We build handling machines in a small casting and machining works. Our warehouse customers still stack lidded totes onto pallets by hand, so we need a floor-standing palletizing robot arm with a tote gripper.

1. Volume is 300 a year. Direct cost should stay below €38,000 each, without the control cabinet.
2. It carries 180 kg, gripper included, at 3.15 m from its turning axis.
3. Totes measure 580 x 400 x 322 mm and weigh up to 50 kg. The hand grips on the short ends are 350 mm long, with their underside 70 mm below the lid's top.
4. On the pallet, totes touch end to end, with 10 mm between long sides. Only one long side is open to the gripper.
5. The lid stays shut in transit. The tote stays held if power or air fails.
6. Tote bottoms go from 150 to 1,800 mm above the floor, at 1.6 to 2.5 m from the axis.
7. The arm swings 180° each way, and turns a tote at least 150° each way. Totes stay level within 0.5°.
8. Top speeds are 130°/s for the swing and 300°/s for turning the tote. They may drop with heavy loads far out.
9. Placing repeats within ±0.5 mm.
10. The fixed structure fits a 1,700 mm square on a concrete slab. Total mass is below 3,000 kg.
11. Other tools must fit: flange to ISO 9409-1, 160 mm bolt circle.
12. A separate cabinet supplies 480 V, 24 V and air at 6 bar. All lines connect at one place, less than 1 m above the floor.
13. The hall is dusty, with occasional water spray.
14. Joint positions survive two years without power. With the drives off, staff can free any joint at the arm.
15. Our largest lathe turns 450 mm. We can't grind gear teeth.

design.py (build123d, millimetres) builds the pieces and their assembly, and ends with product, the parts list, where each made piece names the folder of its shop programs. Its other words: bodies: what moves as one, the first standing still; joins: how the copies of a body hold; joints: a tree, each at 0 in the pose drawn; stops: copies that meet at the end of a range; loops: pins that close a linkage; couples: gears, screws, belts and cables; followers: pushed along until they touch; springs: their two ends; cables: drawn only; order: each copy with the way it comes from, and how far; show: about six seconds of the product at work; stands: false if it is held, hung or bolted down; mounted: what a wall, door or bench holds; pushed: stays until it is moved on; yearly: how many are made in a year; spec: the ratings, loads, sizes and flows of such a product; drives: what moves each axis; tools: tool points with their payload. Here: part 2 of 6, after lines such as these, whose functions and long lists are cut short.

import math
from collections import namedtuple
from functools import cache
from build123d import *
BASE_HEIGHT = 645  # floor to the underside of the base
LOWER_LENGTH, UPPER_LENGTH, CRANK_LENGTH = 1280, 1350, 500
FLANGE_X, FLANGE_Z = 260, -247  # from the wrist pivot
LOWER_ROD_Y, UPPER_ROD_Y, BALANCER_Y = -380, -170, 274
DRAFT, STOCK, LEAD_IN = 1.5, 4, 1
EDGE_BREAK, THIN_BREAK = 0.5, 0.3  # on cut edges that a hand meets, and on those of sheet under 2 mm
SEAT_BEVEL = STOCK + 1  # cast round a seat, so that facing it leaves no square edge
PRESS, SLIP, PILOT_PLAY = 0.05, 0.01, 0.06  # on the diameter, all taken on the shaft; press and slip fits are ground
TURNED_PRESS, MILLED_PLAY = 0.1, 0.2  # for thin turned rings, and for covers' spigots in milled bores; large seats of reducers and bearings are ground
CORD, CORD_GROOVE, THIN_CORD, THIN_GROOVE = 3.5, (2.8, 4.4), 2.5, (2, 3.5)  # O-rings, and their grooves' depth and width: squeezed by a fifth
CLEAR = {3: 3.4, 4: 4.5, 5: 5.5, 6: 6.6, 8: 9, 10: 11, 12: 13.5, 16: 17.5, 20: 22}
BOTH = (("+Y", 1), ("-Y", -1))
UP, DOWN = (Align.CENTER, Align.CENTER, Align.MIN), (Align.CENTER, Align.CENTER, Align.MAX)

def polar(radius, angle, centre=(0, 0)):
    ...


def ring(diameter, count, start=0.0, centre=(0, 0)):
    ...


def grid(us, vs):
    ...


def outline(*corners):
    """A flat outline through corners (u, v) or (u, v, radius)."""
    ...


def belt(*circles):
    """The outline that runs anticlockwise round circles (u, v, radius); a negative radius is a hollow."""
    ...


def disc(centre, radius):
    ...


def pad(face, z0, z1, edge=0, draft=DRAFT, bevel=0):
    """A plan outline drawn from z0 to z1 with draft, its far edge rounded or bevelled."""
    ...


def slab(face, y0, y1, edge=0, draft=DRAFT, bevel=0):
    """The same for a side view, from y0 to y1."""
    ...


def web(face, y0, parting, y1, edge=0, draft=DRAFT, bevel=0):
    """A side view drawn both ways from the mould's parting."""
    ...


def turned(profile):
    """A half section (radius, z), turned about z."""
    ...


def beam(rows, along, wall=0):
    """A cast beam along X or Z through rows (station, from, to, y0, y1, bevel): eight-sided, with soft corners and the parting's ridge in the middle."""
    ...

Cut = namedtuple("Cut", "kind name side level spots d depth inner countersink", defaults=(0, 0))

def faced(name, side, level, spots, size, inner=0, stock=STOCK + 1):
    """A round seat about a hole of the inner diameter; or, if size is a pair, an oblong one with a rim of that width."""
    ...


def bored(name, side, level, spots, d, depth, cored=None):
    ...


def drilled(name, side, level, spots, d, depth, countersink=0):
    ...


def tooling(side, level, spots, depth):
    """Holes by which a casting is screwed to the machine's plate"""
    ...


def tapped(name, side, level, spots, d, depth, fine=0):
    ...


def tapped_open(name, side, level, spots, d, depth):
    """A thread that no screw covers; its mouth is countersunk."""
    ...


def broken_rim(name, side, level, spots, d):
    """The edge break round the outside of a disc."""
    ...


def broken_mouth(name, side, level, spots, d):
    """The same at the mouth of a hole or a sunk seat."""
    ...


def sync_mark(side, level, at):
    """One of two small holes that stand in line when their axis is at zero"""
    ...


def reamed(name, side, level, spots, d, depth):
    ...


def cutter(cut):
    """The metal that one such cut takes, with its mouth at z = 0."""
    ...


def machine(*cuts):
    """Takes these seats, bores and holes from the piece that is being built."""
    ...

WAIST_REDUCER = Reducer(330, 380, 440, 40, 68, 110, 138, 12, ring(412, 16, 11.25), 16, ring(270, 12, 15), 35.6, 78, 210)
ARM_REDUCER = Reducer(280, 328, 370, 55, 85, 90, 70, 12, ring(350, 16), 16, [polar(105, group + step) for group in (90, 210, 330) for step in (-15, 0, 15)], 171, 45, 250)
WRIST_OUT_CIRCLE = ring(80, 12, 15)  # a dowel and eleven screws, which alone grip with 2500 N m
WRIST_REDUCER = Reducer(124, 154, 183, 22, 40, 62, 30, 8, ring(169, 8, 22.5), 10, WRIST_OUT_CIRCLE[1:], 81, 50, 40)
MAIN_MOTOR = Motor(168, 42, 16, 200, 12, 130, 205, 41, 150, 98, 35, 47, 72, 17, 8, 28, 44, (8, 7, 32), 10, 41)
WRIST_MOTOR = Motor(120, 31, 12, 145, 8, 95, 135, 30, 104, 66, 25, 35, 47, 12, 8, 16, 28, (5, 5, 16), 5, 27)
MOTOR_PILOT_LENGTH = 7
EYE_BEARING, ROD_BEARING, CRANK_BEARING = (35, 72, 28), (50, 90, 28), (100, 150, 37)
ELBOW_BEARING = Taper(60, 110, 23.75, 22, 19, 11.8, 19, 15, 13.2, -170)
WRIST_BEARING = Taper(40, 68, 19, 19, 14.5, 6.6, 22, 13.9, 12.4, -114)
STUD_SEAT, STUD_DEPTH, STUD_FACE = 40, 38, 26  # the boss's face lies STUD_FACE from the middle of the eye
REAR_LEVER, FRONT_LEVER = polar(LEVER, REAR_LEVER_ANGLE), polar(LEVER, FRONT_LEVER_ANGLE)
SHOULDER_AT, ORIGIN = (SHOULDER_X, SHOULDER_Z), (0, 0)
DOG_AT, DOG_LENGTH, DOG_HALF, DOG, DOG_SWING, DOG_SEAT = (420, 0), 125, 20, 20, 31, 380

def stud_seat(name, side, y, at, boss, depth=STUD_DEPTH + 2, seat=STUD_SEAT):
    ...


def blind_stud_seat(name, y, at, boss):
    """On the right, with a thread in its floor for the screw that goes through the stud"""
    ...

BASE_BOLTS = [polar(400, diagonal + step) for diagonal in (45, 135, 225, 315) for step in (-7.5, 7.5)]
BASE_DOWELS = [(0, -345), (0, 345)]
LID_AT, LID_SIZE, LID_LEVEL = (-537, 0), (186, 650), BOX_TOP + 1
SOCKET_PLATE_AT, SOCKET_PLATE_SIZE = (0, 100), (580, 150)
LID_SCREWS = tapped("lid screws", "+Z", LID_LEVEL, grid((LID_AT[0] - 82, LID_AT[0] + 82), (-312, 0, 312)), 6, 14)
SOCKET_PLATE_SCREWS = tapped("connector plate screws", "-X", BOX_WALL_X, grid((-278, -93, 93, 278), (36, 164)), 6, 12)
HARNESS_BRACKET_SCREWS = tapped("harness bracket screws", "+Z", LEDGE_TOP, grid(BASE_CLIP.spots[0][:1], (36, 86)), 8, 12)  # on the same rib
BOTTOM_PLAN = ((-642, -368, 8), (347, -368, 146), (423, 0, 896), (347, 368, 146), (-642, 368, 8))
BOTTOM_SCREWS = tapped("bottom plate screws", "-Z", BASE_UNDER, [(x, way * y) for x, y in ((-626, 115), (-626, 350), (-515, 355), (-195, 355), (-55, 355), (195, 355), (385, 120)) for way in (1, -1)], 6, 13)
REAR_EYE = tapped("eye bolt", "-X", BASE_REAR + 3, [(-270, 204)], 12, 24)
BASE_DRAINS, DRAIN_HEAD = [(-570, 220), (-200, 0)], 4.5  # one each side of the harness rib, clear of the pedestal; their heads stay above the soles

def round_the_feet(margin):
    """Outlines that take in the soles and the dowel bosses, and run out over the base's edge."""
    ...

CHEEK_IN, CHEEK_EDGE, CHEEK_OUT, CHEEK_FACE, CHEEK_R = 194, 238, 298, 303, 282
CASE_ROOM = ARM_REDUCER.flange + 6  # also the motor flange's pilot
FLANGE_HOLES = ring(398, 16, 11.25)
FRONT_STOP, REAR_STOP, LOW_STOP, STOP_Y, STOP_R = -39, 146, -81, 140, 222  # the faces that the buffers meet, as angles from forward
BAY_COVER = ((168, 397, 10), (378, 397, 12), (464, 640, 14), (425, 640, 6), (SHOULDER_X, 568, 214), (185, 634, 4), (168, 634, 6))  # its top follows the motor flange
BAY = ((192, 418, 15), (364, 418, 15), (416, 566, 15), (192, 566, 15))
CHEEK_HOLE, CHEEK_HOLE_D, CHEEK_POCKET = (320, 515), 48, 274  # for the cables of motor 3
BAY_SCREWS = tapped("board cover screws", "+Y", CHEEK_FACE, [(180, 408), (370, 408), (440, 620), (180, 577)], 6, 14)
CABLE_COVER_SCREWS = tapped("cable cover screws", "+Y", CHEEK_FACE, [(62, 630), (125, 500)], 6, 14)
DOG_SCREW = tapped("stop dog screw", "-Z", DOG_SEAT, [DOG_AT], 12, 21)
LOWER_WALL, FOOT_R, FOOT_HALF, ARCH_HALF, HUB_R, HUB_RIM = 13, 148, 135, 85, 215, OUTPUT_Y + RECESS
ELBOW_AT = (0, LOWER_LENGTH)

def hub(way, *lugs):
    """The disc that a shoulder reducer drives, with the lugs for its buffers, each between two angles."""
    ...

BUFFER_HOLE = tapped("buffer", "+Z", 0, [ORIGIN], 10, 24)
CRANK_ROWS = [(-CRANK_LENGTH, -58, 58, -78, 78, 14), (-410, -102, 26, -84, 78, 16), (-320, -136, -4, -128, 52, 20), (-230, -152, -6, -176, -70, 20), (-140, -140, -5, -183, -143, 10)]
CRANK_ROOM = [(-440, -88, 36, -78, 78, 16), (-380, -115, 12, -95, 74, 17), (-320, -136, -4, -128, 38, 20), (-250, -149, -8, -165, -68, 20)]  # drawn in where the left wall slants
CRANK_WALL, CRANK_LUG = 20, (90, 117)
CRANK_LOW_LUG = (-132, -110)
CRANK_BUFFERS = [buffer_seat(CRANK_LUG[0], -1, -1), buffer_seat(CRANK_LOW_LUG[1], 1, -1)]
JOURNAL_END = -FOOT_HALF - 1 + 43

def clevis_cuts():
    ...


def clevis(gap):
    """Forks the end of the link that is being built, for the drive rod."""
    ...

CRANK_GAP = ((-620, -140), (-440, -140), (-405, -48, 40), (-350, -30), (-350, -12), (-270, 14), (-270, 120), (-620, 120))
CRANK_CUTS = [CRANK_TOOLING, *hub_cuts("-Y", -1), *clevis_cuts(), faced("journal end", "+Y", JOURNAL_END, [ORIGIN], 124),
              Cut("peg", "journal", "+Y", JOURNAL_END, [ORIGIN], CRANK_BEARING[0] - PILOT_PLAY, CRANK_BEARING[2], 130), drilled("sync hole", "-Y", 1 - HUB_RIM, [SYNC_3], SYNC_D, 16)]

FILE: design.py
@cache
def crank_casting():
    with BuildPart() as crank:
        add(beam(CRANK_ROWS, "X"))
        add(hub(-1, CRANK_LUG, CRANK_LOW_LUG))
        add(slab(disc(ORIGIN, 58), -STOP_Y - 5, JOURNAL_END + STOCK))
        add([beam(CRANK_ROOM, "X", CRANK_WALL), slab(disc(ORIGIN, 34), -HUB_RIM, JOURNAL_END - 16, 12, 3)], mode=Mode.SUBTRACT)
        clevis(CRANK_GAP)
    return crank.part


def make_crank():
    with BuildPart() as crank:
        add(crank_casting())
        machine(*CRANK_CUTS)
        add([seat * cutter(BUFFER_HOLE) for seat in CRANK_BUFFERS], mode=Mode.SUBTRACT, clean=False)
    return crank.part


ROD_HALF, ROD_EYE_R = 36, 66
ROD_ROWS = [(30, -48, 48, -30, 30, 14), (335, -55, 55, -24, 24, 15), (640, -57, 57, -22, 22, 15), (945, -55, 55, -24, 24, 15), (1250, -48, 48, -30, 30, 14)]
ROD_ENDS = [ORIGIN, ELBOW_AT]
ROD_PAD, ROD_PAD_FACE = ((-18, 95, 6), (18, 95, 6), (18, 145, 6), (-18, 145, 6)), 32
Circlip = namedtuple("Circlip", "groove thickness slot lug back hole gap")
EYE_CIRCLIP, ROD_CIRCLIP = Circlip(75, 2.5, 2.65, 7.8, 6.4, 3, 9.6), Circlip(93.5, 3, 3.15, 8.6, 7.6, 3.5, 12)  # DIN 472


def eye_cuts(side, half, spots, bearing, circlip, face):
    """A bearing's seat between a shoulder and a circlip, in the middle of an eye."""
    _, outside, width = bearing
    return [faced("eye face", side, half, spots, face, outside - 18), bored("bearing seat", side, half, spots, outside, half + width / 2),
            Cut("groove", "circlip groove", side, width / 2, spots, circlip.groove, circlip.slot, outside)]


ROD_TOOLING = tooling("+Y", 29, [(0, 200), (0, LOWER_LENGTH - 200)], 58)
ROD_CUTS = [ROD_TOOLING, *eye_cuts("+Y", ROD_HALF, ROD_ENDS, ROD_BEARING, ROD_CIRCLIP, 2 * ROD_EYE_R + 4)]


@cache
def drive_rod_casting():
    with BuildPart() as rod:
        add(beam(ROD_ROWS, "Z"))
        add(web(outline(*ROD_PAD), -ROD_PAD_FACE, 0, ROD_PAD_FACE, 1.5))
        for at in ROD_ENDS:
            add(slab(disc(at, ROD_EYE_R), 0, -ROD_HALF, 4) + slab(disc(at, ROD_EYE_R), 0, ROD_HALF + STOCK, bevel=SEAT_BEVEL))
        add([slab(disc(at, ROD_BEARING[1] / 2 - STOCK), -50, 50, draft=0) for at in ROD_ENDS], mode=Mode.SUBTRACT)
    return rod.part


def make_drive_rod():
    with BuildPart() as rod:
        add(drive_rod_casting())
        machine(*ROD_CUTS)
    return rod.part


# ---------------------------------------------------------------- upper arm
UPPER_ROWS = [(x, z0, z1, -half, half, bevel) for x, z0, z1, half, bevel in (
    (-CRANK_LENGTH, -56, 58, 78, 14), (-315, 5, 170, 86, 22), (-130, 45, 240, 90, 28), (55, 65, 268, 91, 30), (240, 68, 268, 91, 30), (425, 60, 248, 91, 30),
    (610, 44, 220, 91, 28), (795, 22, 184, 90, 26), (980, -2, 144, 88, 24), (1165, -28, 100, 86, 20), (UPPER_LENGTH, -48, 50, 84, 14))]
UPPER_WALL, ELBOW_HUB_R, ELBOW_HUB_FACE, CUP_DEPTH = 12, 78, 94, 36
NOSE_AT, NOSE_R, NOSE_FACE, NOSE_HALF, STUB_SEAT, STUB_DEPTH = (UPPER_LENGTH, 0), 55, 90, 44, 38, 40
SLOT_ENDS, SLOT_R = ((490, 162), (615, 146)), 19
BOSS_FACE, FRONT_PAD = 95, (1143, 39)
REAR_BOSSES, FRONT_BOSSES, SPARE_BOSSES = [(672, 140), (672, 100)], ring(38, 2, 90, FRONT_PAD), [(1205, 52), (1197, 0)]
ARM_BRACKET_SCREWS = tapped("conduit bracket screws", "+Y", BOSS_FACE, REAR_BOSSES + FRONT_BOSSES, 8, 24)
TAIL_GAP = ((-620, -120), (-270, -120), (-270, 30), (-400, 70, 40), (-440, 150), (-620, 150))
UPPER_ROOM = [(-420, 5, 85, -50, 50, 16), (-315, 5, 170, -86, 86, 22), *UPPER_ROWS[2:-1], (1300, -34, 56, -50, 50, 16)]
BELLY_X, BELLY_SEAT = 215, 60  # where the harness enters, through a gland in a plate
BELLY_HOLE = ((BELLY_X - 25, 0, 36), (BELLY_X + 25, 0, 36))
GLAND_PLATE_SCREWS = tapped("gland plate screws", "-Z", BELLY_SEAT, grid((BELLY_X - 75, BELLY_X + 75), (-32, 32)), 6, 12)
ARM_EARTH = tapped("earth screw", "-Z", BELLY_SEAT, [(BELLY_X + 103, 0)], 6, 12)
UPPER_TOOLING = [tooling(side, way * 91, [(-200, 128), (920, 82)], 20) for side, way in BOTH]
NOSE_CLIP = drilled("harness post", "-Y", 5 - NOSE_FACE, [(1282, -8)], CLEAR[8], NOSE_FACE - NOSE_HALF - 4, 18)
UPPER_CUTS = [
    *UPPER_TOOLING, NOSE_CLIP, GLAND_PLATE_SCREWS, ARM_EARTH,
    *clevis_cuts(),
    *[cut for side, way in BOTH for cut in (
        faced("elbow hub", side, way * ELBOW_HUB_FACE, [ORIGIN], 146, 96), bored("elbow bearing seat", side, way * ELBOW_HUB_FACE, [ORIGIN], ELBOW_BEARING.outside, CUP_DEPTH, 100),
        faced("nose", side, way * NOSE_FACE, [NOSE_AT], 86), bored("wrist shaft seat", side, way * NOSE_FACE, [NOSE_AT], STUB_SEAT, STUB_DEPTH, 0),
        drilled("wrist shaft screw", side, way * (NOSE_FACE - STUB_DEPTH), [NOSE_AT], CLEAR[12], NOSE_FACE - STUB_DEPTH - NOSE_HALF + 1))],
    faced("bracket bosses", "+Y", BOSS_FACE, REAR_BOSSES + SPARE_BOSSES, 38), faced("bracket pad", "+Y", BOSS_FACE, [FRONT_PAD], 76), faced("bracket pad", "-Y", -BOSS_FACE + 5, [FRONT_PAD], 76),
    ARM_BRACKET_SCREWS, tapped_open("spare holes", "+Y", BOSS_FACE, SPARE_BOSSES, 8, 12), tapped_open("spare holes", "-Y", -BOSS_FACE + 5, FRONT_BOSSES, 8, 20),
]


@cache
def upper_arm_casting():
    with BuildPart() as arm:
        add(beam(UPPER_ROWS, "X"))
        add(web(belt((0, 0, ELBOW_HUB_R), (95, 140, 40), (-130, 110, 40)), -88, 0, 88, 14))
        add(web(disc(ORIGIN, 71), -ELBOW_HUB_FACE - STOCK, 0, ELBOW_HUB_FACE + STOCK))
        add(web(disc(NOSE_AT, NOSE_R), 3 - NOSE_FACE, 0, NOSE_FACE - 3, 10))
        add(web(disc(NOSE_AT, 41), -NOSE_FACE - STOCK, 0, NOSE_FACE + STOCK))
        add([slab(disc(at, 17), 70, BOSS_FACE + STOCK, bevel=SEAT_BEVEL) for at in REAR_BOSSES + SPARE_BOSSES])
        add([slab(belt(*[(*at, 17) for at in FRONT_BOSSES]), way * 70, way * (face + STOCK), bevel=SEAT_BEVEL) for way, face in ((1, BOSS_FACE), (-1, BOSS_FACE - 5))])
        add(pad(outline(*[(BELLY_X + x, y, 10) for x, y in ((-90, -48), (120, -48), (120, 48), (-90, 48))]), BELLY_SEAT, BELLY_SEAT + 16, draft=0))
        add(beam(UPPER_ROOM, "X", UPPER_WALL), mode=Mode.SUBTRACT)
        clevis(TAIL_GAP)
        add(pad(belt((1270, 0, NOSE_HALF), (1500, 0, NOSE_HALF)), -100, 150, draft=0), mode=Mode.SUBTRACT)  # the cables leave between the prongs
        add(pad(belt(*BELLY_HOLE), 20, 130, draft=0), mode=Mode.SUBTRACT)
        add([slab(belt(*[(*at, SLOT_R) for at in SLOT_ENDS]), -110, 110, draft=0), slab(disc(ORIGIN, 50), -110, 110, draft=0)], mode=Mode.SUBTRACT)
    return arm.part


def make_upper_arm():
    with BuildPart() as arm:
        add(upper_arm_casting())
        machine(*UPPER_CUTS)
    return arm.part


# ---------------------------------------------------------------- three-cornered link at the elbow
LINK_IN, LINK_OUT, LINK_PARTING, LINK_HALF = -158, -278, -243, 20
LINK_TOOLING = tooling("+Y", LINK_PARTING + LINK_HALF, [(-200, 55), (190, 135), (-40, 240)], 2 * LINK_HALF + 1)
HUB_CAP_SCREWS = tapped("hub cap screws", "-Y", LINK_OUT, ring(129, 4, 45), 6, 12)
LINK_PIN_D, LINK_PIN_FACE = 45, -268
LINK_PIN_SCREWS = tapped("link pin screws", "-Y", LINK_PIN_FACE, ring(60, 4, 45, FRONT_LEVER), 6, 12)
LINK_CUTS = [
    LINK_TOOLING, HUB_CAP_SCREWS, LINK_PIN_SCREWS, faced("link pin flange", "-Y", LINK_PIN_FACE, [FRONT_LEVER], 82),
    *[cut for side, level in (("+Y", LINK_IN), ("-Y", LINK_OUT)) for cut in (faced("hub", side, level, [ORIGIN], 156, 96), bored("bearing seat", side, level, [ORIGIN], ELBOW_BEARING.outside, CUP_DEPTH, 100))],
    *blind_stud_seat("lower rod stud", LOWER_ROD_Y, REAR_LEVER, 72),
    *stud_seat("link pin", "+Y", UPPER_ROD_Y, FRONT_LEVER, 76, UPPER_ROD_Y - STUD_FACE - LINK_PIN_FACE + 1, LINK_PIN_D),
]
LINK_WINDOW = ((20, 122, 30), (215, 250, 18), (-315, 140, 16))


@cache
def link_casting():
    with BuildPart() as link:
        add(web(belt((0, 0, 82), (*FRONT_LEVER, 46), (*REAR_LEVER, 48)), LINK_PARTING - LINK_HALF, LINK_PARTING, LINK_PARTING + LINK_HALF, 7, 3))
        add([slab(belt(*LINK_WINDOW), LINK_PARTING + way * (LINK_HALF + 1), LINK_PARTING, draft=8) for way in (1, -1)], mode=Mode.SUBTRACT)
        add(web(disc(ORIGIN, 74), LINK_OUT - STOCK, LINK_PARTING, LINK_IN + STOCK, bevel=SEAT_BEVEL))
        add(slab(disc(REAR_LEVER, 40), LINK_PARTING, LOWER_ROD_Y + STUD_FACE - STOCK, draft=3))
        add(slab(disc(FRONT_LEVER, 38), LINK_PARTING, UPPER_ROD_Y - STUD_FACE + STOCK, draft=3))
        add(slab(disc(FRONT_LEVER, 38), LINK_PARTING, LINK_PIN_FACE - STOCK, bevel=SEAT_BEVEL))
        add(slab(disc(ORIGIN, 50), LINK_OUT - 10, LINK_IN + 10, draft=0), mode=Mode.SUBTRACT)
    return link.part


def make_elbow_link():
    with BuildPart() as link:
        add(link_casting())
        machine(*LINK_CUTS)
    return link.part


# ---------------------------------------------------------------- tilt housing
EAR_IN, EAR_FACE, EAR_R, EAR_CUP = 95, 142, 52, 106
HORN_IN, HORN_OUT = -104, -140
POT_AT, POT_R, POT_BOTTOM, WRIST_MOTOR_Z = (FLANGE_X, 0), 122, -203, -105
DISC_SEAT = FLANGE_Z + 35  # the wrist reducer's output face
WRIST_SEAL = (40, 62, 7)
WRIST_CASE_SCREWS = tapped("reducer screws", "-Z", DISC_SEAT + WRIST_REDUCER.flange_to, [(FLANGE_X + u, v) for u, v in WRIST_REDUCER.case_holes], 8, 20)
WRIST_MOTOR_SCREWS = tapped("motor screws", "+Z", WRIST_MOTOR_Z, ring(WRIST_MOTOR.circle, 4, 45, POT_AT), 8, 16)
POST_SCREWS = tapped("conduit post screws", "+Y", HORN_IN, [(352, 150), (352, 215)], 10, 18)
BOX_BRACKET_SCREWS = tapped("box bracket screws", "+Y", EAR_FACE, [(225, -112), (270, -120)], 8, 18)
# The filler opens into the motor's pilot bore: the oil stands 4 mm over the planet gears, with air above it
WRIST_FILLER = tapped("oil filler", "+X", FLANGE_X + POT_R, [(0, -126)], 16, 16, 1.5)
WRIST_OIL_WAY = drilled("oil way", "+X", WRIST_FILLER.level, WRIST_FILLER.spots, 14, POT_R - WRIST_MOTOR.pilot / 2 + 2)
EAR_GREASE = tapped("grease holes", "+Z", EAR_R, grid((0,), (-128, 128)), 8, 22, 1)
POT_MARK = sync_mark("+X", FLANGE_X + POT_R - 10, (0, POT_BOTTOM + 8))
KEEPER_SEAT = faced("stud keeper seat", "+Y", HORN_IN - 1.5, [FRONT_LEVER], 56)
TILT_TOOLING = tooling("+Y", HORN_IN, [(270, 100), (215, 30)], 38)
TILT_CUTS = [
    TILT_TOOLING,
    faced("pot rim", "-Z", POT_BOTTOM, [POT_AT], 232, WRIST_REDUCER.flange - 4),
    bored("flange room", "-Z", POT_BOTTOM, [POT_AT], WRIST_REDUCER.flange + 7, WRIST_CASE_SCREWS.level - POT_BOTTOM),
    faced("reducer seat", "-Z", WRIST_CASE_SCREWS.level, [POT_AT], WRIST_REDUCER.flange, WRIST_REDUCER.pilot - 2 * STOCK),
    bored("reducer pilot", "-Z", WRIST_CASE_SCREWS.level, [POT_AT], WRIST_REDUCER.pilot, 25),
    faced("motor seat", "+Z", WRIST_MOTOR_Z, [POT_AT], (130, 130)), bored("motor pilot", "+Z", WRIST_MOTOR_Z, [POT_AT], WRIST_MOTOR.pilot, 28),
    *[cut for side, way in BOTH for cut in (faced("ear", side, way * EAR_FACE, [ORIGIN], 100, 50), bored("seal seat", side, way * EAR_FACE, [ORIGIN], WRIST_SEAL[1], EAR_FACE - EAR_IN + 1),
                                            bored("bearing seat", side, way * EAR_FACE, [ORIGIN], WRIST_BEARING.outside, EAR_FACE - EAR_CUP, WRIST_SEAL[1]))],
    *stud_seat("upper rod stud", "-Y", UPPER_ROD_Y, FRONT_LEVER, 92, 42), KEEPER_SEAT, faced("bracket pads", "+Y", EAR_FACE, BOX_BRACKET_SCREWS.spots, 38),
    WRIST_CASE_SCREWS, WRIST_MOTOR_SCREWS, POST_SCREWS, BOX_BRACKET_SCREWS, WRIST_FILLER, WRIST_OIL_WAY, POT_MARK, EAR_GREASE,
]

@cache
def tilt_housing_casting():
    with BuildPart() as housing:
        add(Pos(*POT_AT) * turned([(0, POT_BOTTOM - STOCK), (POT_R - 10 - SEAT_BEVEL, POT_BOTTOM - STOCK), (POT_R - 10, POT_BOTTOM - STOCK + SEAT_BEVEL),
                                   (POT_R - 10, -178), (POT_R, -170), (POT_R, WRIST_MOTOR_Z - 4, 12), (0, WRIST_MOTOR_Z - 4)]))
        add(pad(outline((135, -110), (330, -110), (290, 110), (135, 110)), -150, -118, draft=0))
        add(pad(oblong(124, 124, 10, POT_AT), WRIST_MOTOR_Z - 8, WRIST_MOTOR_Z + STOCK, draft=0, bevel=SEAT_BEVEL))
        for _, way in BOTH:
            add(slab(belt((0, 0, EAR_R), (150, -118, 40), (285, -128, 30)), way * EAR_IN, way * (EAR_FACE - 4), 8))
            add(slab(disc(ORIGIN, 47), way * 120, way * (EAR_FACE + STOCK), bevel=SEAT_BEVEL))
        add(slab(belt((*FRONT_LEVER, 56), (75, 50, -45), (70, -30, 25), (155, -112, 40), (335, -125, 35)), HORN_IN, HORN_OUT, 9))
        add(slab(belt((346, -128, 20), (362, 90, 10)), HORN_IN - 5, HORN_IN + 34, 6))  # the rib that ties the horn to the pot
        add(slab(belt((296, 178, 14), (160, 5, 16), (190, -90, 20), (298, -90, 20)), HORN_OUT - 1, HORN_OUT + 9, 4, 20), mode=Mode.SUBTRACT)
        add(slab(disc(FRONT_LEVER, 46), HORN_OUT + 10, UPPER_ROD_Y + STUD_FACE - STOCK, bevel=SEAT_BEVEL))
        add([slab(disc(at, 16), 130, EAR_FACE + STOCK) for at in BOX_BRACKET_SCREWS.spots])
        seat, wide, pilot, top = WRIST_CASE_SCREWS.level, WRIST_REDUCER.flange / 2 + 3.5 - STOCK, WRIST_REDUCER.pilot / 2 - STOCK, WRIST_MOTOR.pilot / 2 - STOCK
        add(Pos(*POT_AT) * turned([(0, -220), (wide, -220), (wide, seat - STOCK), (pilot, seat - STOCK), (pilot, -132, 4), (top, -132), (top, -90), (0, -90)]), mode=Mode.SUBTRACT)
        add(slab(disc(ORIGIN, WRIST_SEAL[1] / 2 - STOCK), -160, 160, draft=0), mode=Mode.SUBTRACT)
    return housing.part


def make_tilt_housing():
    with BuildPart() as housing:
        add(tilt_housing_casting())
        machine(*TILT_CUTS)
    return housing.part


# ---------------------------------------------------------------- turned and flat pieces: the common ways
def revolved(profile, *cuts):
    with BuildPart() as piece:
        revolve(Plane.XZ * outline(*profile), axis=Axis.Z)
        machine(*cuts)
    return piece.part


def sleeve(bore, outside, z0, z1):
    return [(bore / 2, z0), (outside / 2, z0), (outside / 2, z1), (bore / 2, z1)]


def seal_groove(spigot, z, size=CORD_GROOVE):
    """An O-ring's groove in a spigot of that radius: the radius of its floor, and its two sides."""
    return spigot - size[0], z - size[1] / 2, z + size[1] / 2


def cut_groove(floor, z0, z1):
    add(turned(sleeve(2 * floor, 2 * floor + 8, z0, z1)), mode=Mode.SUBTRACT)


def pierced(face, *holes):
    """A flat outline less holes: (diameter, spots), or other outlines."""
    with BuildSketch(mode=Mode.PRIVATE) as sketch:
        add(face)
        for hole in holes:
            add(hole if isinstance(hole, Face) else [disc(at, hole[0] / 2) for at in hole[1]], mode=Mode.SUBTRACT)
    return sketch.face()


def oblong(width, height, radius, centre=(0, 0)):
    return outline(*[(centre[0] + u * width / 2, centre[1] + v * height / 2, radius) for u, v in ((-1, -1), (1, -1), (1, 1), (-1, 1))])


# A flange is folded up square from the edge start to end, which has the flat on its right; its outline has u along that edge and v up from the bend
# broken: every laser-cut edge is chamfered, on both faces; rims: the sides on which only the outline is
Sheet = namedtuple("Sheet", "face thickness cuts flanges broken rims", defaults=((), (), False, ()))
Flange = namedtuple("Flange", "start end face")
BEND_RADIUS = 1.25  # in thicknesses


def sheet_piece(sheet):
    t, radius = sheet.thickness, BEND_RADIUS * sheet.thickness
    with BuildPart() as piece:
        extrude(sheet.face, amount=t, dir=(0, 0, 1))
        if sheet.broken:
            chamfer(piece.edges().filter_by(Plane.XY), EDGE_BREAK)
        for side in sheet.rims:
            chamfer(piece.faces().sort_by(Axis.Z)[-1 if side == "+Z" else 0].outer_wire().edges(), EDGE_BREAK)
        for start, end, face in sheet.flanges:
            along = Vector(end) - Vector(start)
            edge = Plane((*start, 0), x_dir=along, z_dir=(0, 0, 1)).location
            revolve(edge * (Plane.XZ * outline((0, 0), (along.length, 0), (along.length, t), (0, t))), axis=Axis((*start, t + radius), along), revolution_arc=90)
            extrude(edge * Pos(0, t + radius, t + radius) * Rot(90, 0, 0) * face, amount=t)
        machine(*sheet.cuts)
    return piece.part


# ---------------------------------------------------------------- pedestal
PLATE, FLOOR_PLATE, FOOT_PLATE, FOOT_CORNER = 25, 1470, 1216, 170
DRUM_D, DRUM_WALL, TOP_D, TOP_RING_HOLE, TOP_PLATE_HOLE = 914, 12, 1120, 840, 560
ANCHOR_D, ANCHORS = 36, grid((-680, 680), range(-660, 661, 264))
TOP_RING, TOP_PLATE, DOWEL_DEPTH = PLATE - 2, PLATE - 1, 17  # both are faced flat to 0.2, the ring after welding
DRUM_HEIGHT = BASE_HEIGHT - 2 * PLATE - TOP_RING - TOP_PLATE
GUSSET, GUSSET_REACH, GUSSET_HEIGHT = 20, 180, 365
FOOT_BOLTS = tapped("pedestal bolts", "+Z", PLATE, grid((-552, 552), (-380, 0, 380)) + grid((-380, 0, 380), (-552, 552)), 20, PLATE + 5)
JACK_SCREWS = tapped("levelling screws", "+Z", PLATE, grid((-485, 485), (-485, 485)), 20, PLATE + 5)
BLOCK_SIZE = (40, 64, 20)
BLOCK_BOLTS = tapped("locating blocks", "+Z", PLATE, grid((FOOT_PLATE / 2 + BLOCK_SIZE[0] / 2 + 0.5,), (-400, 0, 400)), 12, PLATE + 4)
TOP_BOLTS = tapped("top ring bolts", "-Z", 0, ring(1010, 12), 16, PLATE + 4)
ROBOT_BOLTS = tapped("robot bolts", "+Z", TOP_PLATE, BASE_BOLTS, 24, PLATE + 6)
TOP_RING_FACE = faced("top", "+Z", TOP_RING, [ORIGIN], TOP_D + 6, 830, PLATE - TOP_RING)
*TOP_RING_TOOLING, TOP_PLATE_TOOLING = [tooling("-Z", 0, ring(circle, 6, 15), PLATE + 1) for circle in (1010, 864, 600)]
TOP_PLATE_FACE, TOP_DOWEL_SEATS = faced("top", "+Z", TOP_PLATE, [ORIGIN], TOP_D + 6, 550, PLATE - TOP_PLATE), bored("guide dowel seats", "+Z", TOP_PLATE, BASE_DOWELS, 20, DOWEL_DEPTH, 0)
SHELF_HEIGHT = 172


def ring_edges(hole, thickness):
    return [cut for side, level in (("-Z", 0), ("+Z", thickness)) for cut in (broken_mouth("inner edge", side, level, [ORIGIN], hole), broken_rim("outer edge", side, level, [ORIGIN], TOP_D))]


TOP_RING_EDGES, TOP_PLATE_EDGES = ring_edges(TOP_RING_HOLE, TOP_RING), ring_edges(TOP_PLATE_HOLE, TOP_PLATE)


def floor_plate():
    return Sheet(pierced(oblong(FLOOR_PLATE, FLOOR_PLATE, 15), (ANCHOR_D, ANCHORS), (700, [ORIGIN])), PLATE, [FOOT_BOLTS, BLOCK_BOLTS], rims=["+Z"])


def foot_plate():
    far, near = FOOT_PLATE / 2, FOOT_PLATE / 2 - FOOT_CORNER
    corners = [(far, -near), (far, near), (near, far), (-near, far), (-far, near), (-far, -near), (-near, -far), (near, -far)]
    return Sheet(pierced(outline(*[(*c, 15) for c in corners]), (FOOT_BOLTS.d + 4, FOOT_BOLTS.spots), (800, [ORIGIN])), PLATE, [JACK_SCREWS], rims=["+Z"])


def top_ring():
    return Sheet(pierced(disc(ORIGIN, TOP_D / 2), (TOP_RING_HOLE, [ORIGIN]), (18, TOP_BOLTS.spots)), PLATE, [TOP_RING_FACE, *TOP_RING_TOOLING, *TOP_RING_EDGES])


def top_plate():
    return Sheet(pierced(disc(ORIGIN, TOP_D / 2), (TOP_PLATE_HOLE, [ORIGIN])), PLATE, [TOP_PLATE_FACE, TOP_DOWEL_SEATS, TOP_BOLTS, ROBOT_BOLTS, TOP_PLATE_TOOLING, *TOP_PLATE_EDGES])


def gusset():
    return Sheet(outline((15, 0), (GUSSET_REACH, 0), (GUSSET_REACH, 20, 10), (32, GUSSET_HEIGHT, 10), (0, GUSSET_HEIGHT), (0, 15)), GUSSET, rims=["+Z", "-Z"])


def locating_block():
    return Sheet(oblong(*BLOCK_SIZE[:2], 4), BLOCK_SIZE[2], [drilled("bolt", "+Z", BLOCK_SIZE[2], [ORIGIN], CLEAR[12], BLOCK_SIZE[2] + 1)])


def cable_shelf():
    floor = pierced(outline((-650, -170), (-500, -170, 10), (-400, -90), (-400, 20), (-634, 20), (-634, 4, 4), (-650, 4)), (DRUM_D, [ORIGIN]))
    return Sheet(floor, 5, (), [Flange((-634, 20), (-480, 20), outline((0, 0), (154, 0), (154, 130, 8), (0, 130, 8))),
                                Flange((-650, -170), (-650, 4), outline((0, 0), (174, 0), (174, 120, 8), (0, 215, 8)))])


def make_floor_plate():
    with BuildPart() as plate:
        add(sheet_piece(floor_plate()))
        machine(broken_mouth("anchor holes", "+Z", PLATE, ANCHORS, ANCHOR_D))
    return plate.part


def make_foot_plate():
    return sheet_piece(foot_plate())


def make_top_ring():
    return sheet_piece(top_ring())


def make_top_plate():
    return sheet_piece(top_plate())


def make_gusset():
    return sheet_piece(gusset())


def make_locating_block():
    return sheet_piece(locating_block())


def make_cable_shelf():
    return sheet_piece(cable_shelf())


def make_drum():
    with BuildPart() as drum:
        Cylinder(DRUM_D / 2, DRUM_HEIGHT, align=UP)
        Cylinder(DRUM_D / 2 - DRUM_WALL, DRUM_HEIGHT, align=UP, mode=Mode.SUBTRACT)
    return drum.part


# ---------------------------------------------------------------- covers and boards
COVER, BOTTOM_PLATE, SOCKET_PLATE, BOARD = 3, 2, 5, 1.6
DOG_PIVOT, DOG_WASHER = (16, 25), 6  # the shoulder of the stop dog's screw; it squeezes the rubber washer by 1 mm
FOAM, GASKET, GASKET_HOLE, GASKET_STOP = 2, 1.4, 12.6, 13  # a ring in each hole of a foam gasket stops the cover when the foam is squeezed by 30%
POWER_SOCKET_AT, ROUND_SOCKETS, AIR_SOCKET_AT, OIL_SOCKET_AT = (150, 0), [(20, 0), (-50, 0), (-120, 0)], (-190, 0), (-240, 0)
POWER_SOCKET_HOLES, ROUND_SOCKET_HOLES = grid((-65, 65), (-16, 16)), grid((-14, 14), (-14, 14))
moved = lambda spots, by: [(u + by[0], v + by[1]) for u, v in spots]
SOCKET_SCREWS = tapped("socket screws", "+Z", SOCKET_PLATE, moved(POWER_SOCKET_HOLES, POWER_SOCKET_AT) + [spot for at in ROUND_SOCKETS for spot in moved(ROUND_SOCKET_HOLES, at)], 4, SOCKET_PLATE + 2)
SOCKET_PLATE_HOLES = [(-y, z - SOCKET_PLATE_AT[1]) for y, z in SOCKET_PLATE_SCREWS.spots]
BAY_PLATE = 10  # the board cover is drawn in the frame's x and z, its outside at z = 0; all its tapped holes are blind
BRAKE_BOARD_AT, BRAKE_BOARD_SIZE, BRAKE_BOARD_HOLES, BRAKE_BOARD_GAP = (288, 446), (130, 44), grid((-50, 50), (-17, 17)), 15
BUTTONS, GUARD_SIZE, MEMBRANE_SIZE = grid((-33, -11, 11, 33), (0,)), (150, 56, 20), (104, 36, 1)
RESOLVER_BOARD_AT, RESOLVER_BOARD_SIZE, RESOLVER_BOARD_HOLES, RESOLVER_BOARD_GAP = (292, 517), (160, 80), grid((-75, 75), (-35, 35)), 40
RESOLVER_PLUGS, SIGNAL_PLUG, BATTERY_PLUG = grid((-51, -17, 17, 51), (30,)), (-45, -30), (-20, -32)
BATTERY_AT, BATTERY_LID, BATTERY_SIZE = (313, 530), (124, 78), (66, 36, 20)
BATTERY_LID_HOLES, BATTERY_REST_HOLES, GUARD_HOLES = grid((-39, 39), (-29, 29)), grid((-43, 43), (0,)), grid((-63, 63), (0,))
BATTERY_REST_GAP = BATTERY_SIZE[2] - BAY_PLATE
BRAKE_BOARD_POSTS = tapped("brake board posts", "+Z", BAY_PLATE, moved(BRAKE_BOARD_HOLES, BRAKE_BOARD_AT), 3, 7)
RESOLVER_BOARD_POSTS = tapped("measurement board posts", "+Z", BAY_PLATE, moved(RESOLVER_BOARD_HOLES, RESOLVER_BOARD_AT), 3, 7)
BATTERY_REST_POSTS = tapped("battery rest posts", "+Z", BAY_PLATE, moved(BATTERY_REST_HOLES, BATTERY_AT), 3, 7)
BATTERY_LID_SCREWS = tapped("battery lid screws", "-Z", 0, moved(BATTERY_LID_HOLES, BATTERY_AT), 4, 6.5)
GUARD_SCREWS = tapped("button guard screws", "-Z", 0, moved(GUARD_HOLES, BRAKE_BOARD_AT), 4, 6.5)


def base_lid():
    return Sheet(pierced(oblong(*LID_SIZE, 8, LID_AT), (CLEAR[6], LID_SCREWS.spots)), COVER, rims=["+Z"])


def base_lid_gasket():
    return Sheet(pierced(oblong(*LID_SIZE, 8, LID_AT), (GASKET_HOLE, LID_SCREWS.spots), oblong(LID_SIZE[0] - 44, LID_SIZE[1] - 48, 25, LID_AT)), FOAM)


def bottom_outline(holes, drains):
    return pierced(outline(*BOTTOM_PLAN), *round_the_feet(3), (holes, BOTTOM_SCREWS.spots), (drains, BASE_DRAINS))


def bottom_plate():
    return Sheet(bottom_outline(7, 20.5), BOTTOM_PLATE, rims=["+Z", "-Z"])


def bottom_gasket():
    return Sheet(bottom_outline(GASKET_HOLE, 40), 2 * FOAM)


def gland_plate():
    return Sheet(pierced(oblong(174, 92, 8, (BELLY_X, 0)), (7, GLAND_PLATE_SCREWS.spots), (40.5, [(BELLY_X, 0)])), COVER)


def stop_dog():
    return Sheet(belt((0, 0, DOG_HALF), (-DOG_LENGTH, 0, DOG_HALF)), DOG, [drilled("pivot", "+Z", DOG, [ORIGIN], DOG_PIVOT[0] + 0.5, DOG + 1)])


def friction_washer():
    """Keeps the stop dog where the pin left it."""
    return Sheet(pierced(disc(ORIGIN, 16), (DOG_PIVOT[0] + 1, [ORIGIN])), DOG_WASHER)


def connector_plate():
    return Sheet(pierced(oblong(*SOCKET_PLATE_SIZE, 8), (7, SOCKET_PLATE_HOLES), oblong(113, 36, 3, POWER_SOCKET_AT), (24, ROUND_SOCKETS), (20.5, [AIR_SOCKET_AT, OIL_SOCKET_AT])),
                 SOCKET_PLATE, [SOCKET_SCREWS], rims=["+Z"])


def connector_gasket():
    """Twice as thick, since its seat is left as cast."""
    return Sheet(pierced(oblong(*SOCKET_PLATE_SIZE, 8), (GASKET_HOLE, SOCKET_PLATE_HOLES), oblong(SOCKET_PLATE_SIZE[0] - 48, SOCKET_PLATE_SIZE[1] - 44, 20)), 2 * FOAM)


def board_cover():
    pocket = oblong(BATTERY_SIZE[0] + 1, BATTERY_SIZE[1] + 1, 3, BATTERY_AT)
    finger_notches = moved(grid((0,), (-BATTERY_SIZE[1] / 2, BATTERY_SIZE[1] / 2)), BATTERY_AT)
    return Sheet(pierced(outline(*BAY_COVER), pocket, (20, finger_notches)), BAY_PLATE,
                 [drilled("cover screws", "+Z", BAY_PLATE, BAY_SCREWS.spots, CLEAR[6], BAY_PLATE + 1), drilled("buttons", "+Z", BAY_PLATE, moved(BUTTONS, BRAKE_BOARD_AT), 16, BAY_PLATE + 1),
                  BRAKE_BOARD_POSTS, RESOLVER_BOARD_POSTS, BATTERY_REST_POSTS, BATTERY_LID_SCREWS, GUARD_SCREWS])


def board_cover_gasket():
    return Sheet(pierced(outline(*BAY_COVER), (GASKET_HOLE, BAY_SCREWS.spots), outline(*BAY)), FOAM)


def battery_lid():
    return Sheet(pierced(oblong(*BATTERY_LID, 8), (CLEAR[4], BATTERY_LID_HOLES)), COVER)


def battery_lid_gasket():
    """It also presses the battery onto its rest."""
    return Sheet(pierced(oblong(*BATTERY_LID, 8), (GASKET_HOLE, BATTERY_LID_HOLES)), FOAM)


def battery_rest():
    return Sheet(pierced(oblong(98, 30, 4), (CLEAR[3], BATTERY_REST_HOLES)), COVER)


def button_membrane():
    """The brake release buttons end 1 mm behind it."""
    return Sheet(oblong(*MEMBRANE_SIZE[:2], 8), MEMBRANE_SIZE[2])


def cable_cover():
    """Shields the cables of motors 1 and 2 where they pass behind the left cheek; drawn in the frame's x and z."""
    face = outline((44, 460, 5), (146, 460, 5), (146, 648, 5), (12, 648, 5), (12, 580, 5), (44, 580, 5))
    return Sheet(pierced(face, (CLEAR[6], CABLE_COVER_SCREWS.spots), (13, [(29, 609)])), COVER)


def make_bottom_plate():
    return sheet_piece(bottom_plate())


def make_bottom_gasket():
    return sheet_piece(bottom_gasket())


def make_gland_plate():
    return sheet_piece(gland_plate())


def make_stop_dog():
    return sheet_piece(stop_dog())


def make_friction_washer():
    return sheet_piece(friction_washer())


def make_base_lid_gasket():
    return sheet_piece(base_lid_gasket())


def make_battery_lid_gasket():
    return sheet_piece(battery_lid_gasket())


def make_battery_rest():
    return sheet_piece(battery_rest())


def make_button_membrane():
    return sheet_piece(button_membrane())


def make_cable_cover():
    return sheet_piece(cable_cover())


def make_base_lid():
    return sheet_piece(base_lid())


def make_connector_plate():
    return sheet_piece(connector_plate())


def make_connector_gasket():
    return sheet_piece(connector_gasket())


def make_board_cover():
    return sheet_piece(board_cover())


def make_board_cover_gasket():
    return sheet_piece(board_cover_gasket())


def make_battery_lid():
    return sheet_piece(battery_lid())


def make_brake_release_board():
    return sheet_piece(Sheet(pierced(oblong(*BRAKE_BOARD_SIZE, 2), (3.2, BRAKE_BOARD_HOLES)), BOARD))


def make_measurement_board():
    return sheet_piece(Sheet(pierced(oblong(*RESOLVER_BOARD_SIZE, 2), (3.2, RESOLVER_BOARD_HOLES)), BOARD))


def guard_recess():
    """In the guard's back: it squeezes the membrane's rim by a fifth."""
    return pad(oblong(MEMBRANE_SIZE[0] + 1, MEMBRANE_SIZE[1] + 1, 8), 0, 0.8 * MEMBRANE_SIZE[2])


def make_button_guard():
    """A collar that keeps knees and tools off the brake release buttons."""
    length, width, height = GUARD_SIZE
    with BuildPart() as guard:
        add(pad(belt(*[(way * (length - width) / 2, 0, width / 2) for way in (-1, 1)]), 0, height, 1))
        add(pad(belt(*[(way * (length - width) / 2, 0, width / 2 - COVER) for way in (-1, 1)]), height, COVER, 1.5), mode=Mode.SUBTRACT)
        add([guard_recess(), pad(oblong(MEMBRANE_SIZE[0] - 12, MEMBRANE_SIZE[1] - 12, 5), COVER, 0)], mode=Mode.SUBTRACT)
        with Locations(*GUARD_HOLES):
            Cylinder(2.5, height, mode=Mode.SUBTRACT)
    return guard.part


def make_battery():
    with BuildPart() as battery:
        Box(*BATTERY_SIZE, align=UP)
        fillet(battery.edges(), 4)
    return battery.part


def make_power_socket():
    """Heavy-duty rectangular connector, size 24 B, with six modules: twelve poles for the phases, 36 for brakes and thermistors."""
    with BuildPart() as socket:
        extrude(pierced(oblong(140, 44, 4), (CLEAR[4], POWER_SOCKET_HOLES)), amount=COVER)
        extrude(oblong(116, 40, 5), amount=29)
        extrude(oblong(110, 34, 3), amount=-16)
        extrude(Plane.XY.offset(14) * oblong(108, 32, 3), amount=20, mode=Mode.SUBTRACT)
        with Locations((0, 0, 14)), GridLocations(14.7, 0, 6, 1):
            Box(14, 30, 10, align=UP)
    return socket.part


def make_round_socket():
    """M23 flange socket."""
    with BuildPart() as socket:
        extrude(pierced(oblong(38, 38, 4), (CLEAR[4], ROUND_SOCKET_HOLES)), amount=COVER)
        add(turned([(0, -16), (11, -16), (11, 1), (11.5, 1), (11.5, 24), (9, 24), (9, 10), (0, 10)]))
    return socket.part


def make_bulkhead(tube):
    with BuildPart() as union:
        add(turned([(0, -22), (10, -22), (10, 24), (0, 24)]))
        add(hexagon(27, 8))
        Cylinder(tube / 2 + 0.5, 60, mode=Mode.SUBTRACT)
    return union.part


def make_drain_vent():
    """Its slots let water out at the level of the floor, through a porous plug that keeps spray out."""
    with BuildPart() as vent:
        add(turned(sleeve(12, 20, -9, 0)))
        add(hexagon(24, DRAIN_HEAD))
        Cylinder(4, 30, mode=Mode.SUBTRACT)
        with Locations((0, 0, -BOTTOM_PLATE)):
            Box(30, 3, 10, align=DOWN, mode=Mode.SUBTRACT)
    return vent.part


def make_cable_gland():
    with BuildPart() as gland:
        add(turned([(0, -8), (8, -8), (8, 1), (7.6, 1), (7.6, 5.5), (10.6, 5.5), (10.6, 19), (7.6, 25), (0, 25)]))
        add(hexagon(19, 3.5))
        Cylinder(4, 60, mode=Mode.SUBTRACT)
    return gland.part


def make_harness_gland():
    """Split, so that it closes round cables that have their plugs on."""
    with BuildPart() as gland:
        add(turned([(0, -14), (20, -14), (20, 1), (22, 1), (22, 30, 4), (0, 30)]))
        add(hexagon(46, 8))
        add(turned([(0, -14), (17, -14), (14, -10), (14, 24, 6), (17, 30), (0, 30)]), mode=Mode.SUBTRACT)
    return gland.part


def make_eye_bolt():
    with BuildPart() as bolt:
        add(turned([*shank(REAR_EYE.d, 20.5), (REAR_EYE.d / 2, 0), (15, 0), (15, 5), (9, 10), (0, 10)]))
        with Locations(Plane.XZ * Pos(0, 28)):
            Torus(20, 5)
    return bolt.part


def make_shoulder_screw():
    d, length = DOG_PIVOT
    with BuildPart() as screw:
        add(turned([*shank(DOG_SCREW.d, 18), (DOG_SCREW.d / 2, 0), (d / 2, 0), (d / 2, length), (12, length), (12, length + 10), (11, length + 11), (0, length + 11)]))
        key_socket(8, length + 11, 6)
    return screw.part


def make_cheek_grommet():
    r, wall = CHEEK_HOLE_D / 2, CHEEK_OUT - CHEEK_POCKET
    return revolved([(13, -wall - 5), (r - 1, -wall - 5), (r + 2, -wall), (r, -wall), (r, 0), (r + 5, 0), (r + 5, 4, 2), (13, 4), (11, 0), (11, -wall)])


CLIP_WIDTH, CLIP_LEGS, CLIP_WALL, HARNESS_POST, POST_SIDE = 20, 2.4, 2.8, 70, 20
POST_FOOT = tapped("wall screw", "-Z", 0, [ORIGIN], 8, 21)
POST_CLIP, POST_EARTH = tapped("clip screw", "+X", POST_SIDE / 2, [(0, 58)], 8, POST_SIDE + 3), tapped("earth screw", "+X", POST_SIDE / 2, [(0, 34)], 6, POST_SIDE + 2)
clip_eye = lambda bundle: (-bundle / 2 - 12, bundle / 2 + 3)  # x and z, from its screw
# The base's last hold on the harness, just over its floor: a clip with its legs on the centre line grips the sleeve and the nine cables in it
WAIST_CLIP_D, WAIST_CLIP_AT, HARNESS_BRACKET = 40, (-265, HARNESS_BRACKET_SCREWS.spots[0][1]), 10
WAIST_CLIP_EYE = (-WAIST_CLIP_AT[1], CLIP_LEGS / 2)
WAIST_CLIP_SCREW = tapped("clip screw", "+Z", HARNESS_BRACKET, [WAIST_CLIP_AT], 8, HARNESS_BRACKET + 3)


def harness_bracket():
    """It comes in with the harness through the connector plate's window, carries the waist clip under the dome, and is screwed to the rib through the lid's opening."""
    face = belt(*[(*at, 12) for at in (WAIST_CLIP_AT, *HARNESS_BRACKET_SCREWS.spots[::-1])])
    return Sheet(face, HARNESS_BRACKET, [drilled("rib screws", "+Z", HARNESS_BRACKET, HARNESS_BRACKET_SCREWS.spots, CLEAR[8], HARNESS_BRACKET + 1), WAIST_CLIP_SCREW])


def make_harness_bracket():
    return sheet_piece(harness_bracket())


def make_harness_post():
    """It stands on an inner wall, and turns its clip's screw toward the open side of the link."""
    with BuildPart() as post:
        Box(POST_SIDE, POST_SIDE, HARNESS_POST, align=UP)
        machine(POST_FOOT, POST_CLIP, POST_EARTH)
    return post.part


def make_harness_clip(bundle, eye=None):
    """DIN 3016; the cables run along y."""
    x, z = eye or clip_eye(bundle)
    with BuildPart() as clip:
        with BuildSketch(Plane.XZ):
            add(outline((x, 0), (9, 0), (9, CLIP_LEGS), (x, CLIP_LEGS)))
            with Locations((x, z)):
                Circle(bundle / 2 + CLIP_WALL)
                Circle(bundle / 2, mode=Mode.SUBTRACT)
        extrude(amount=CLIP_WIDTH / 2, both=True)
        Cylinder(4.2, 10, mode=Mode.SUBTRACT)
    return clip.part


def make_earth_terminal():
    """The wire leaves along x."""
    with BuildPart() as terminal:
        extrude(pierced(belt((0, 0, 6), (13, 0, 2.5)), (6.4, [ORIGIN])), amount=1)
        add(Plane((13, 0, 2.8), z_dir=(1, 0, 0)) * turned(sleeve(5, 6.7, 0, 13.5)))
    return terminal.part


# ---------------------------------------------------------------- bought drives
def race_stations(reducer):
    """Inner and outer radius of the main bearings, where each starts, and their width."""
    width, rim = round(reducer.height / 6), 10 if reducer.carrier > 200 else 6
    return reducer.carrier / 2 - rim, reducer.carrier / 2 + rim, (18, reducer.height - 8 - width), width


def make_reducer_case(reducer):
    inner, outer, (first, second), width = race_stations(reducer)
    pilot, flange = (reducer.pilot - PILOT_PLAY) / 2, reducer.flange / 2
    with BuildPart() as case:
        add(turned([(outer, 8), (pilot - 1, 8), (pilot, 9), (pilot, reducer.flange_from), (flange, reducer.flange_from), (flange, reducer.flange_to), (pilot, reducer.flange_to),
                    (pilot, reducer.height - 1), (pilot - 1, reducer.height), (outer, reducer.height), (outer, second), (inner + 1, second), (inner + 1, first + width), (outer, first + width)]))
        cut_groove(*seal_groove(pilot, reducer.pilot_seal))
        machine(drilled("case screws", "+Z", reducer.flange_to, reducer.case_holes, CLEAR[reducer.case_screw], reducer.flange_to - reducer.flange_from + 1))
    return case.part


ARM_GEAR_REACH, WRIST_GEAR_REACH = 70, 45  # of the input gears, from the motor's flange
PLANETS = {ARM_REDUCER.carrier: (71, 55, 16), WRIST_REDUCER.carrier: (37, 27, 10), WAIST_REDUCER.carrier: (112, 43, 16)}  # circle's radius, gear's radius, width


def output_threads(reducer):
    return tapped("output screws", "-Z", 0, reducer.out_holes, reducer.out_screw, 2.4 * reducer.out_screw)


def make_reducer_carrier(reducer):
    """The output, with its three planet gears; the cycloid discs and all teeth are inside the unit."""
    inner, _, (first, second), width = race_stations(reducer)
    rim, hollow, far = (reducer.carrier - PILOT_PLAY) / 2, reducer.hollow / 2, second + width + 0.04
    circle, gear, wide = PLANETS[reducer.carrier]
    with BuildPart() as carrier:
        add(turned([(hollow, 0), (rim - 1, 0), (rim, 1), (rim, first - 0.04), (inner, first - 0.04), (inner, far), (rim, far), (rim, reducer.height), (hollow, reducer.height)]))
        add([Pos(*at, reducer.height) * turned([(0, -1), (gear / 3, -1), (gear / 3, 2), (gear, 2), (gear, 2 + wide), (0, 2 + wide)]) for at in ring(2 * circle, 3, 30)])
        outside = reducer.face_seal + 2 * CORD
        add(turned(sleeve(outside - 2 * CORD_GROOVE[1], outside, 0, CORD_GROOVE[0])), mode=Mode.SUBTRACT)
        if reducer is WAIST_REDUCER:
            add(turned(sleeve(100, 146.08, 39.95, 52.05)), mode=Mode.SUBTRACT)  # the centre gear's bearing
        if reducer is ARM_REDUCER:
            machine(drilled("output screws", "+Z", reducer.height, reducer.out_holes, CLEAR[reducer.out_screw], reducer.height + 1))
        else:
            machine(output_threads(reducer))
        if reducer is WRIST_REDUCER:
            machine(reamed("dowel", "-Z", 0, WRIST_OUT_CIRCLE[:1], 10.02, 17))
    return carrier.part


def ball_bearing(inner, outer, width):
    """Two rings and the track of the balls between them."""
    ring_depth = 0.3 * (outer - inner)
    with BuildPart() as bearing:
        with BuildSketch(Plane.XZ):
            with Locations((inner + ring_depth / 2, width / 2), (outer - ring_depth / 2, width / 2)):
                Rectangle(ring_depth, width)
            with Locations(((inner + outer) / 2, width / 2)):
                Circle(ring_depth)
        revolve(axis=Axis.Z)
    return bearing.part


def make_main_bearing(reducer):
    inner, outer, _, width = race_stations(reducer)
    return ball_bearing(inner + 0.04, outer, width)


def make_lip_seal(shaft, outside, width):
    r, h = shaft / 2, (outside - shaft) / 2
    return revolved([(r + a * h, b * width) for a, b in ((0.2, 0), (1, 0), (1, 1), (0.75, 1), (0.75, 0.3), (0.35, 0.3), (0.35, 0.9), (0.2, 0.9), (0, 0.75), (0, 0.65), (0.2, 0.3))])


def make_reducer_seal(reducer):
    outside = 2 * race_stations(reducer)[1]
    return make_lip_seal(reducer.carrier - 0.15 * (outside - reducer.carrier), outside, 8)  # its lip as it is before the carrier spreads it


def make_motor_bearing(motor):
    return ball_bearing(motor.journal / 2 + 0.04, motor.bearing / 2, motor.race)


def make_motor_seal(motor):
    """DIN 3760, in the motor's pilot with its lip toward the gear oil"""
    return make_lip_seal(motor.journal, motor.seal, MOTOR_PILOT_LENGTH)


def key_place(motor):
    """The key lies on the shaft's +x side, sunk 0.6 of its height."""
    return Plane((motor.shaft / 2 - round(0.6 * motor.key[1]), 0, -(motor.shoulder + motor.tip) / 2), x_dir=(0, 0, 1), z_dir=(1, 0, 0))


def keyway_top(motor):
    return key_place(motor).origin.X + motor.key[1] + 0.3  # DIN 6885


def shaft_end_thread(motor):
    return tapped("shaft end", "-Z", -motor.tip, [ORIGIN], motor.end_screw, 2.4 * motor.end_screw + 2)


def make_key(motor):
    with BuildPart() as key:
        with BuildSketch():
            SlotOverall(motor.key[2], motor.key[0])
        extrude(amount=motor.key[1])
    return key.part


def make_input_gear(motor, reducer, reach):
    """Sold with the reducer; it sits on the motor's shaft and reaches down between the planets."""
    circle, gear, _ = PLANETS[reducer.carrier]
    bore, boss, tips, hole = motor.shaft / 2, motor.shaft / 2 + 8, circle - gear - 0.5, CLEAR[motor.end_screw] / 2
    with BuildPart() as pinion:
        add(turned([(bore, -motor.shoulder), (boss, -motor.shoulder), (boss, -motor.tip - 4), (tips, -motor.tip - 4), (tips, -reach), (hole, -reach), (hole, -motor.tip - 1), (bore, -motor.tip - 1)]))
        with Locations((0, 0, -motor.tip)):
            Box(keyway_top(motor), motor.key[0], motor.tip, align=(Align.MIN, Align.CENTER, Align.MIN), mode=Mode.SUBTRACT)
    return pinion.part


def octagon(motor, inset=0):
    far, near = motor.side / 2 - inset, motor.side / 2 - motor.bevel - 0.4 * inset
    return outline(*[(u, v, 6) for u, v in ((far, -near), (far, near), (near, far), (-near, far), (-far, near), (-far, -near), (-near, -far), (near, -far))])


def motor_stations(motor):
    """Where the winding's room starts and ends, and where the brake's starts."""
    brake = motor.length - motor.brake_room
    return motor.race + 3, brake - motor.race - 3, brake


def cover_holes(motor):
    return ring(math.sqrt(2) * (motor.side - motor.bevel) - 4, 4, 45)


def make_motor_housing(motor):
    front, rear, brake = motor_stations(motor)
    pilot, seat, gap = (motor.pilot - PILOT_PLAY) / 2, motor.bearing / 2, motor.journal / 2 + 1
    with BuildPart() as housing:
        extrude(pierced(oblong(motor.side + 2, motor.side + 2, 12), (CLEAR[motor.screw], ring(motor.circle, 4, 45))), amount=motor.flange)
        extrude(octagon(motor), amount=motor.length)
        add(turned([(0, -MOTOR_PILOT_LENGTH), (pilot - 0.5, -MOTOR_PILOT_LENGTH), (pilot, -6.5), (pilot, -5.5), (pilot - 2, -5.5), (pilot - 2, -2), (pilot, -2), (pilot, 1), (0, 1)]))
        add(turned([(0, -10), (motor.seal / 2, -10), (motor.seal / 2, 0), (gap, 0), (gap, 3), (seat, 3), (seat, front), (motor.stator / 2, front), (motor.stator / 2, rear), (seat, rear),
                    (seat, brake - 3), (gap, brake - 3), (gap, brake), (motor.stator / 2 - 4, brake), (motor.stator / 2 - 4, motor.length), (0, motor.length)]), mode=Mode.SUBTRACT)
    return housing.part


def make_motor_stator(motor):
    front, rear, _ = motor_stations(motor)
    bore, back, head = motor.gap / 2, motor.stator / 2, round(motor.length / 17)
    return revolved([(bore, front + head), (bore + 3, front + head), (bore + 3, front + 2, 3), (back - 5, front + 2, 3), (back - 5, front + head), (back, front + head),
                     (back, rear - head), (back - 5, rear - head), (back - 5, rear - 2, 3), (bore + 3, rear - 2, 3), (bore + 3, rear - head), (bore, rear - head)])


def make_motor_rotor(motor):
    front, rear, _ = motor_stations(motor)
    end, journal, core, head = motor.shaft / 2, motor.journal / 2, motor.gap / 2 - 1, round(motor.length / 17)
    with BuildPart() as rotor:
        add(turned([(0, -motor.tip), (end - 1, -motor.tip), (end, 1 - motor.tip), (end, -motor.shoulder), (journal, -motor.shoulder), (journal, front + 0.04), (journal + 3, front + 0.04),
                    (journal + 3, front + head), (core, front + head), (core, rear - head), (journal + 3, rear - head), (journal + 3, rear - 0.04), (journal, rear - 0.04),
                    (journal, motor.length - 4), (10, motor.length - 4), (10, motor.length + 14), (0, motor.length + 14)]))
        add(key_place(motor) * make_key(motor), mode=Mode.SUBTRACT)
        machine(shaft_end_thread(motor))
    return rotor.part


def make_motor_brake(motor):
    """Magnet body, armature and friction disc."""
    brake, bore, rim = motor_stations(motor)[2], motor.journal / 2 + 0.5, motor.stator / 2 - 8
    return revolved([(bore, brake), (rim, brake), (rim, brake + 3), (rim - 8, brake + 3), (rim - 8, brake + 8), (rim, brake + 8), (rim, motor.length - 3), (bore, motor.length - 3)])


def make_resolver(motor):
    return revolved(sleeve(21, 52, motor.length - 3, motor.length + 15))


def motor_glands(motor):
    """Where the power and the resolver cable leave the end cover, toward -y."""
    return [(x, -motor.side / 2 - 16, motor.length + motor.cover / 2) for x in (-13, 13)]

def make_motor_cover(motor):
    with BuildPart() as cover:
        add(pad(octagon(motor, -2), motor.length, motor.length + motor.cover, 4))
        add(pad(octagon(motor, 9), motor.length, motor.length + motor.cover - 4), mode=Mode.SUBTRACT)
        add([Plane(at, z_dir=(0, 1, 0)) * hexagon(21, 16) for at in motor_glands(motor)])
        add(slab(oblong(58, motor.cover - 8, 5, (0, motor.length + motor.cover / 2 - 1)), -motor.side / 2, -motor.side / 2 - 6, 1))  # the glands' plate
        with Locations(*[(*at, motor.length + 12) for at in cover_holes(motor)]):  # its four screws, in their flutes
            Cylinder(6, motor.cover, align=UP, mode=Mode.SUBTRACT)
            Cylinder(3.5, 5, align=UP)
    return cover.part


# ---------------------------------------------------------------- motor flange of axes 2 and 3
FLANGE_R, FLANGE_RIM, FLANGE_BOSS, FLANGE_SEAT = 208, 20, 42, 12
SPIGOT_R, SPIGOT_LENGTH, O_RING_Z = (CASE_ROOM - MILLED_PLAY) / 2, 14, -6.5
FLANGE_GROOVE = seal_groove(CASE_ROOM / 2, O_RING_Z)
FLANGE_PROFILE = [(176, -SPIGOT_LENGTH), (SPIGOT_R - 1, -SPIGOT_LENGTH), (SPIGOT_R, 2 - SPIGOT_LENGTH), (SPIGOT_R, 0), (FLANGE_R - 1, 0), (FLANGE_R, 1), (FLANGE_R, FLANGE_RIM - 3),
                  (FLANGE_R - 3, FLANGE_RIM), (140, FLANGE_RIM), (121, 30), (118, FLANGE_BOSS - 1), (117, FLANGE_BOSS), (MAIN_MOTOR.pilot / 2 + 1, FLANGE_BOSS), (MAIN_MOTOR.pilot / 2, FLANGE_BOSS - 1.5),
                  (MAIN_MOTOR.pilot / 2, 12), (105, 12), (135, 4), (174, 4)]
FLANGE_MOTOR_SCREWS = tapped("motor screws", "+Z", FLANGE_BOSS, ring(MAIN_MOTOR.circle, 4, 45), 12, 22)
OIL_PLUGS = tapped("oil plugs", "+Z", FLANGE_RIM, [polar(160, a) for a in (90, 146, 270)], 20, 20, 1.5)
SEALING_RING = (20.2, 24, 1.5)
FLANGE_SEATS = faced("screw seats", "+Z", FLANGE_SEAT, FLANGE_HOLES, 24, stock=FLANGE_RIM - FLANGE_SEAT + 1)
FLANGE_SEAT_EDGES = broken_mouth("screw seats", "+Z", FLANGE_RIM, FLANGE_HOLES, FLANGE_SEATS.d)
FLANGE_CUTS = [drilled("screw holes", "+Z", FLANGE_RIM, FLANGE_HOLES, CLEAR[8], FLANGE_RIM + 1), FLANGE_SEATS, FLANGE_SEAT_EDGES, FLANGE_MOTOR_SCREWS, OIL_PLUGS]


def make_motor_flange():
    with BuildPart() as flange:
        revolve(Plane.XZ * outline(*FLANGE_PROFILE), axis=Axis.Z)
        cut_groove(*FLANGE_GROOVE)
        machine(*FLANGE_CUTS)
    return flange.part


def make_oil_plug():
    with BuildPart() as plug:
        add(turned([(0, -14), (9, -14), (10, -13), (10, 0), (12.5, 0), (12.5, 3.5), (12, 4), (0, 4)]))
        key_socket(10, 4, 7.5)
    return plug.part


def make_taper_plug(d=16, length=10):
    with BuildPart() as plug:
        add(turned([(0, -length), (d / 2 - 1, -length), (d / 2, 1 - length), (d / 2, 0), (0, 0)]))
        key_socket(d / 2, 0, length / 2)
    return plug.part


def make_drain_coupling():
    with BuildPart() as coupling:
        add(turned([(0, -14), (9, -14), (10, -13), (10, 0), (14, 0), (14, 16), (19, 16), (19, 44, 3), (0, 44)]))
        add(hexagon(30, 10))
    return coupling.part


# ---------------------------------------------------------------- gears and cable tube of axis 1
# The flanks bear 520 MPa at the motor's peak, and toughened 42CrMo4 lasts at 700. The teeth are finish-hobbed on the ground bore with no quench after, in place of hardened and ground
WHEEL_Z, WHEEL_WIDTH, WHEEL_WEB, WHEEL_BORE, BACKLASH = 404, 25, 10, 138, 0.12
PINION_FROM, PINION_TO = -60, -30  # from the motor's flange
WHEEL_SCREWS = drilled("screws", "+Z", WHEEL_WEB, ring(158, 6), CLEAR[8], WHEEL_WEB + 1)
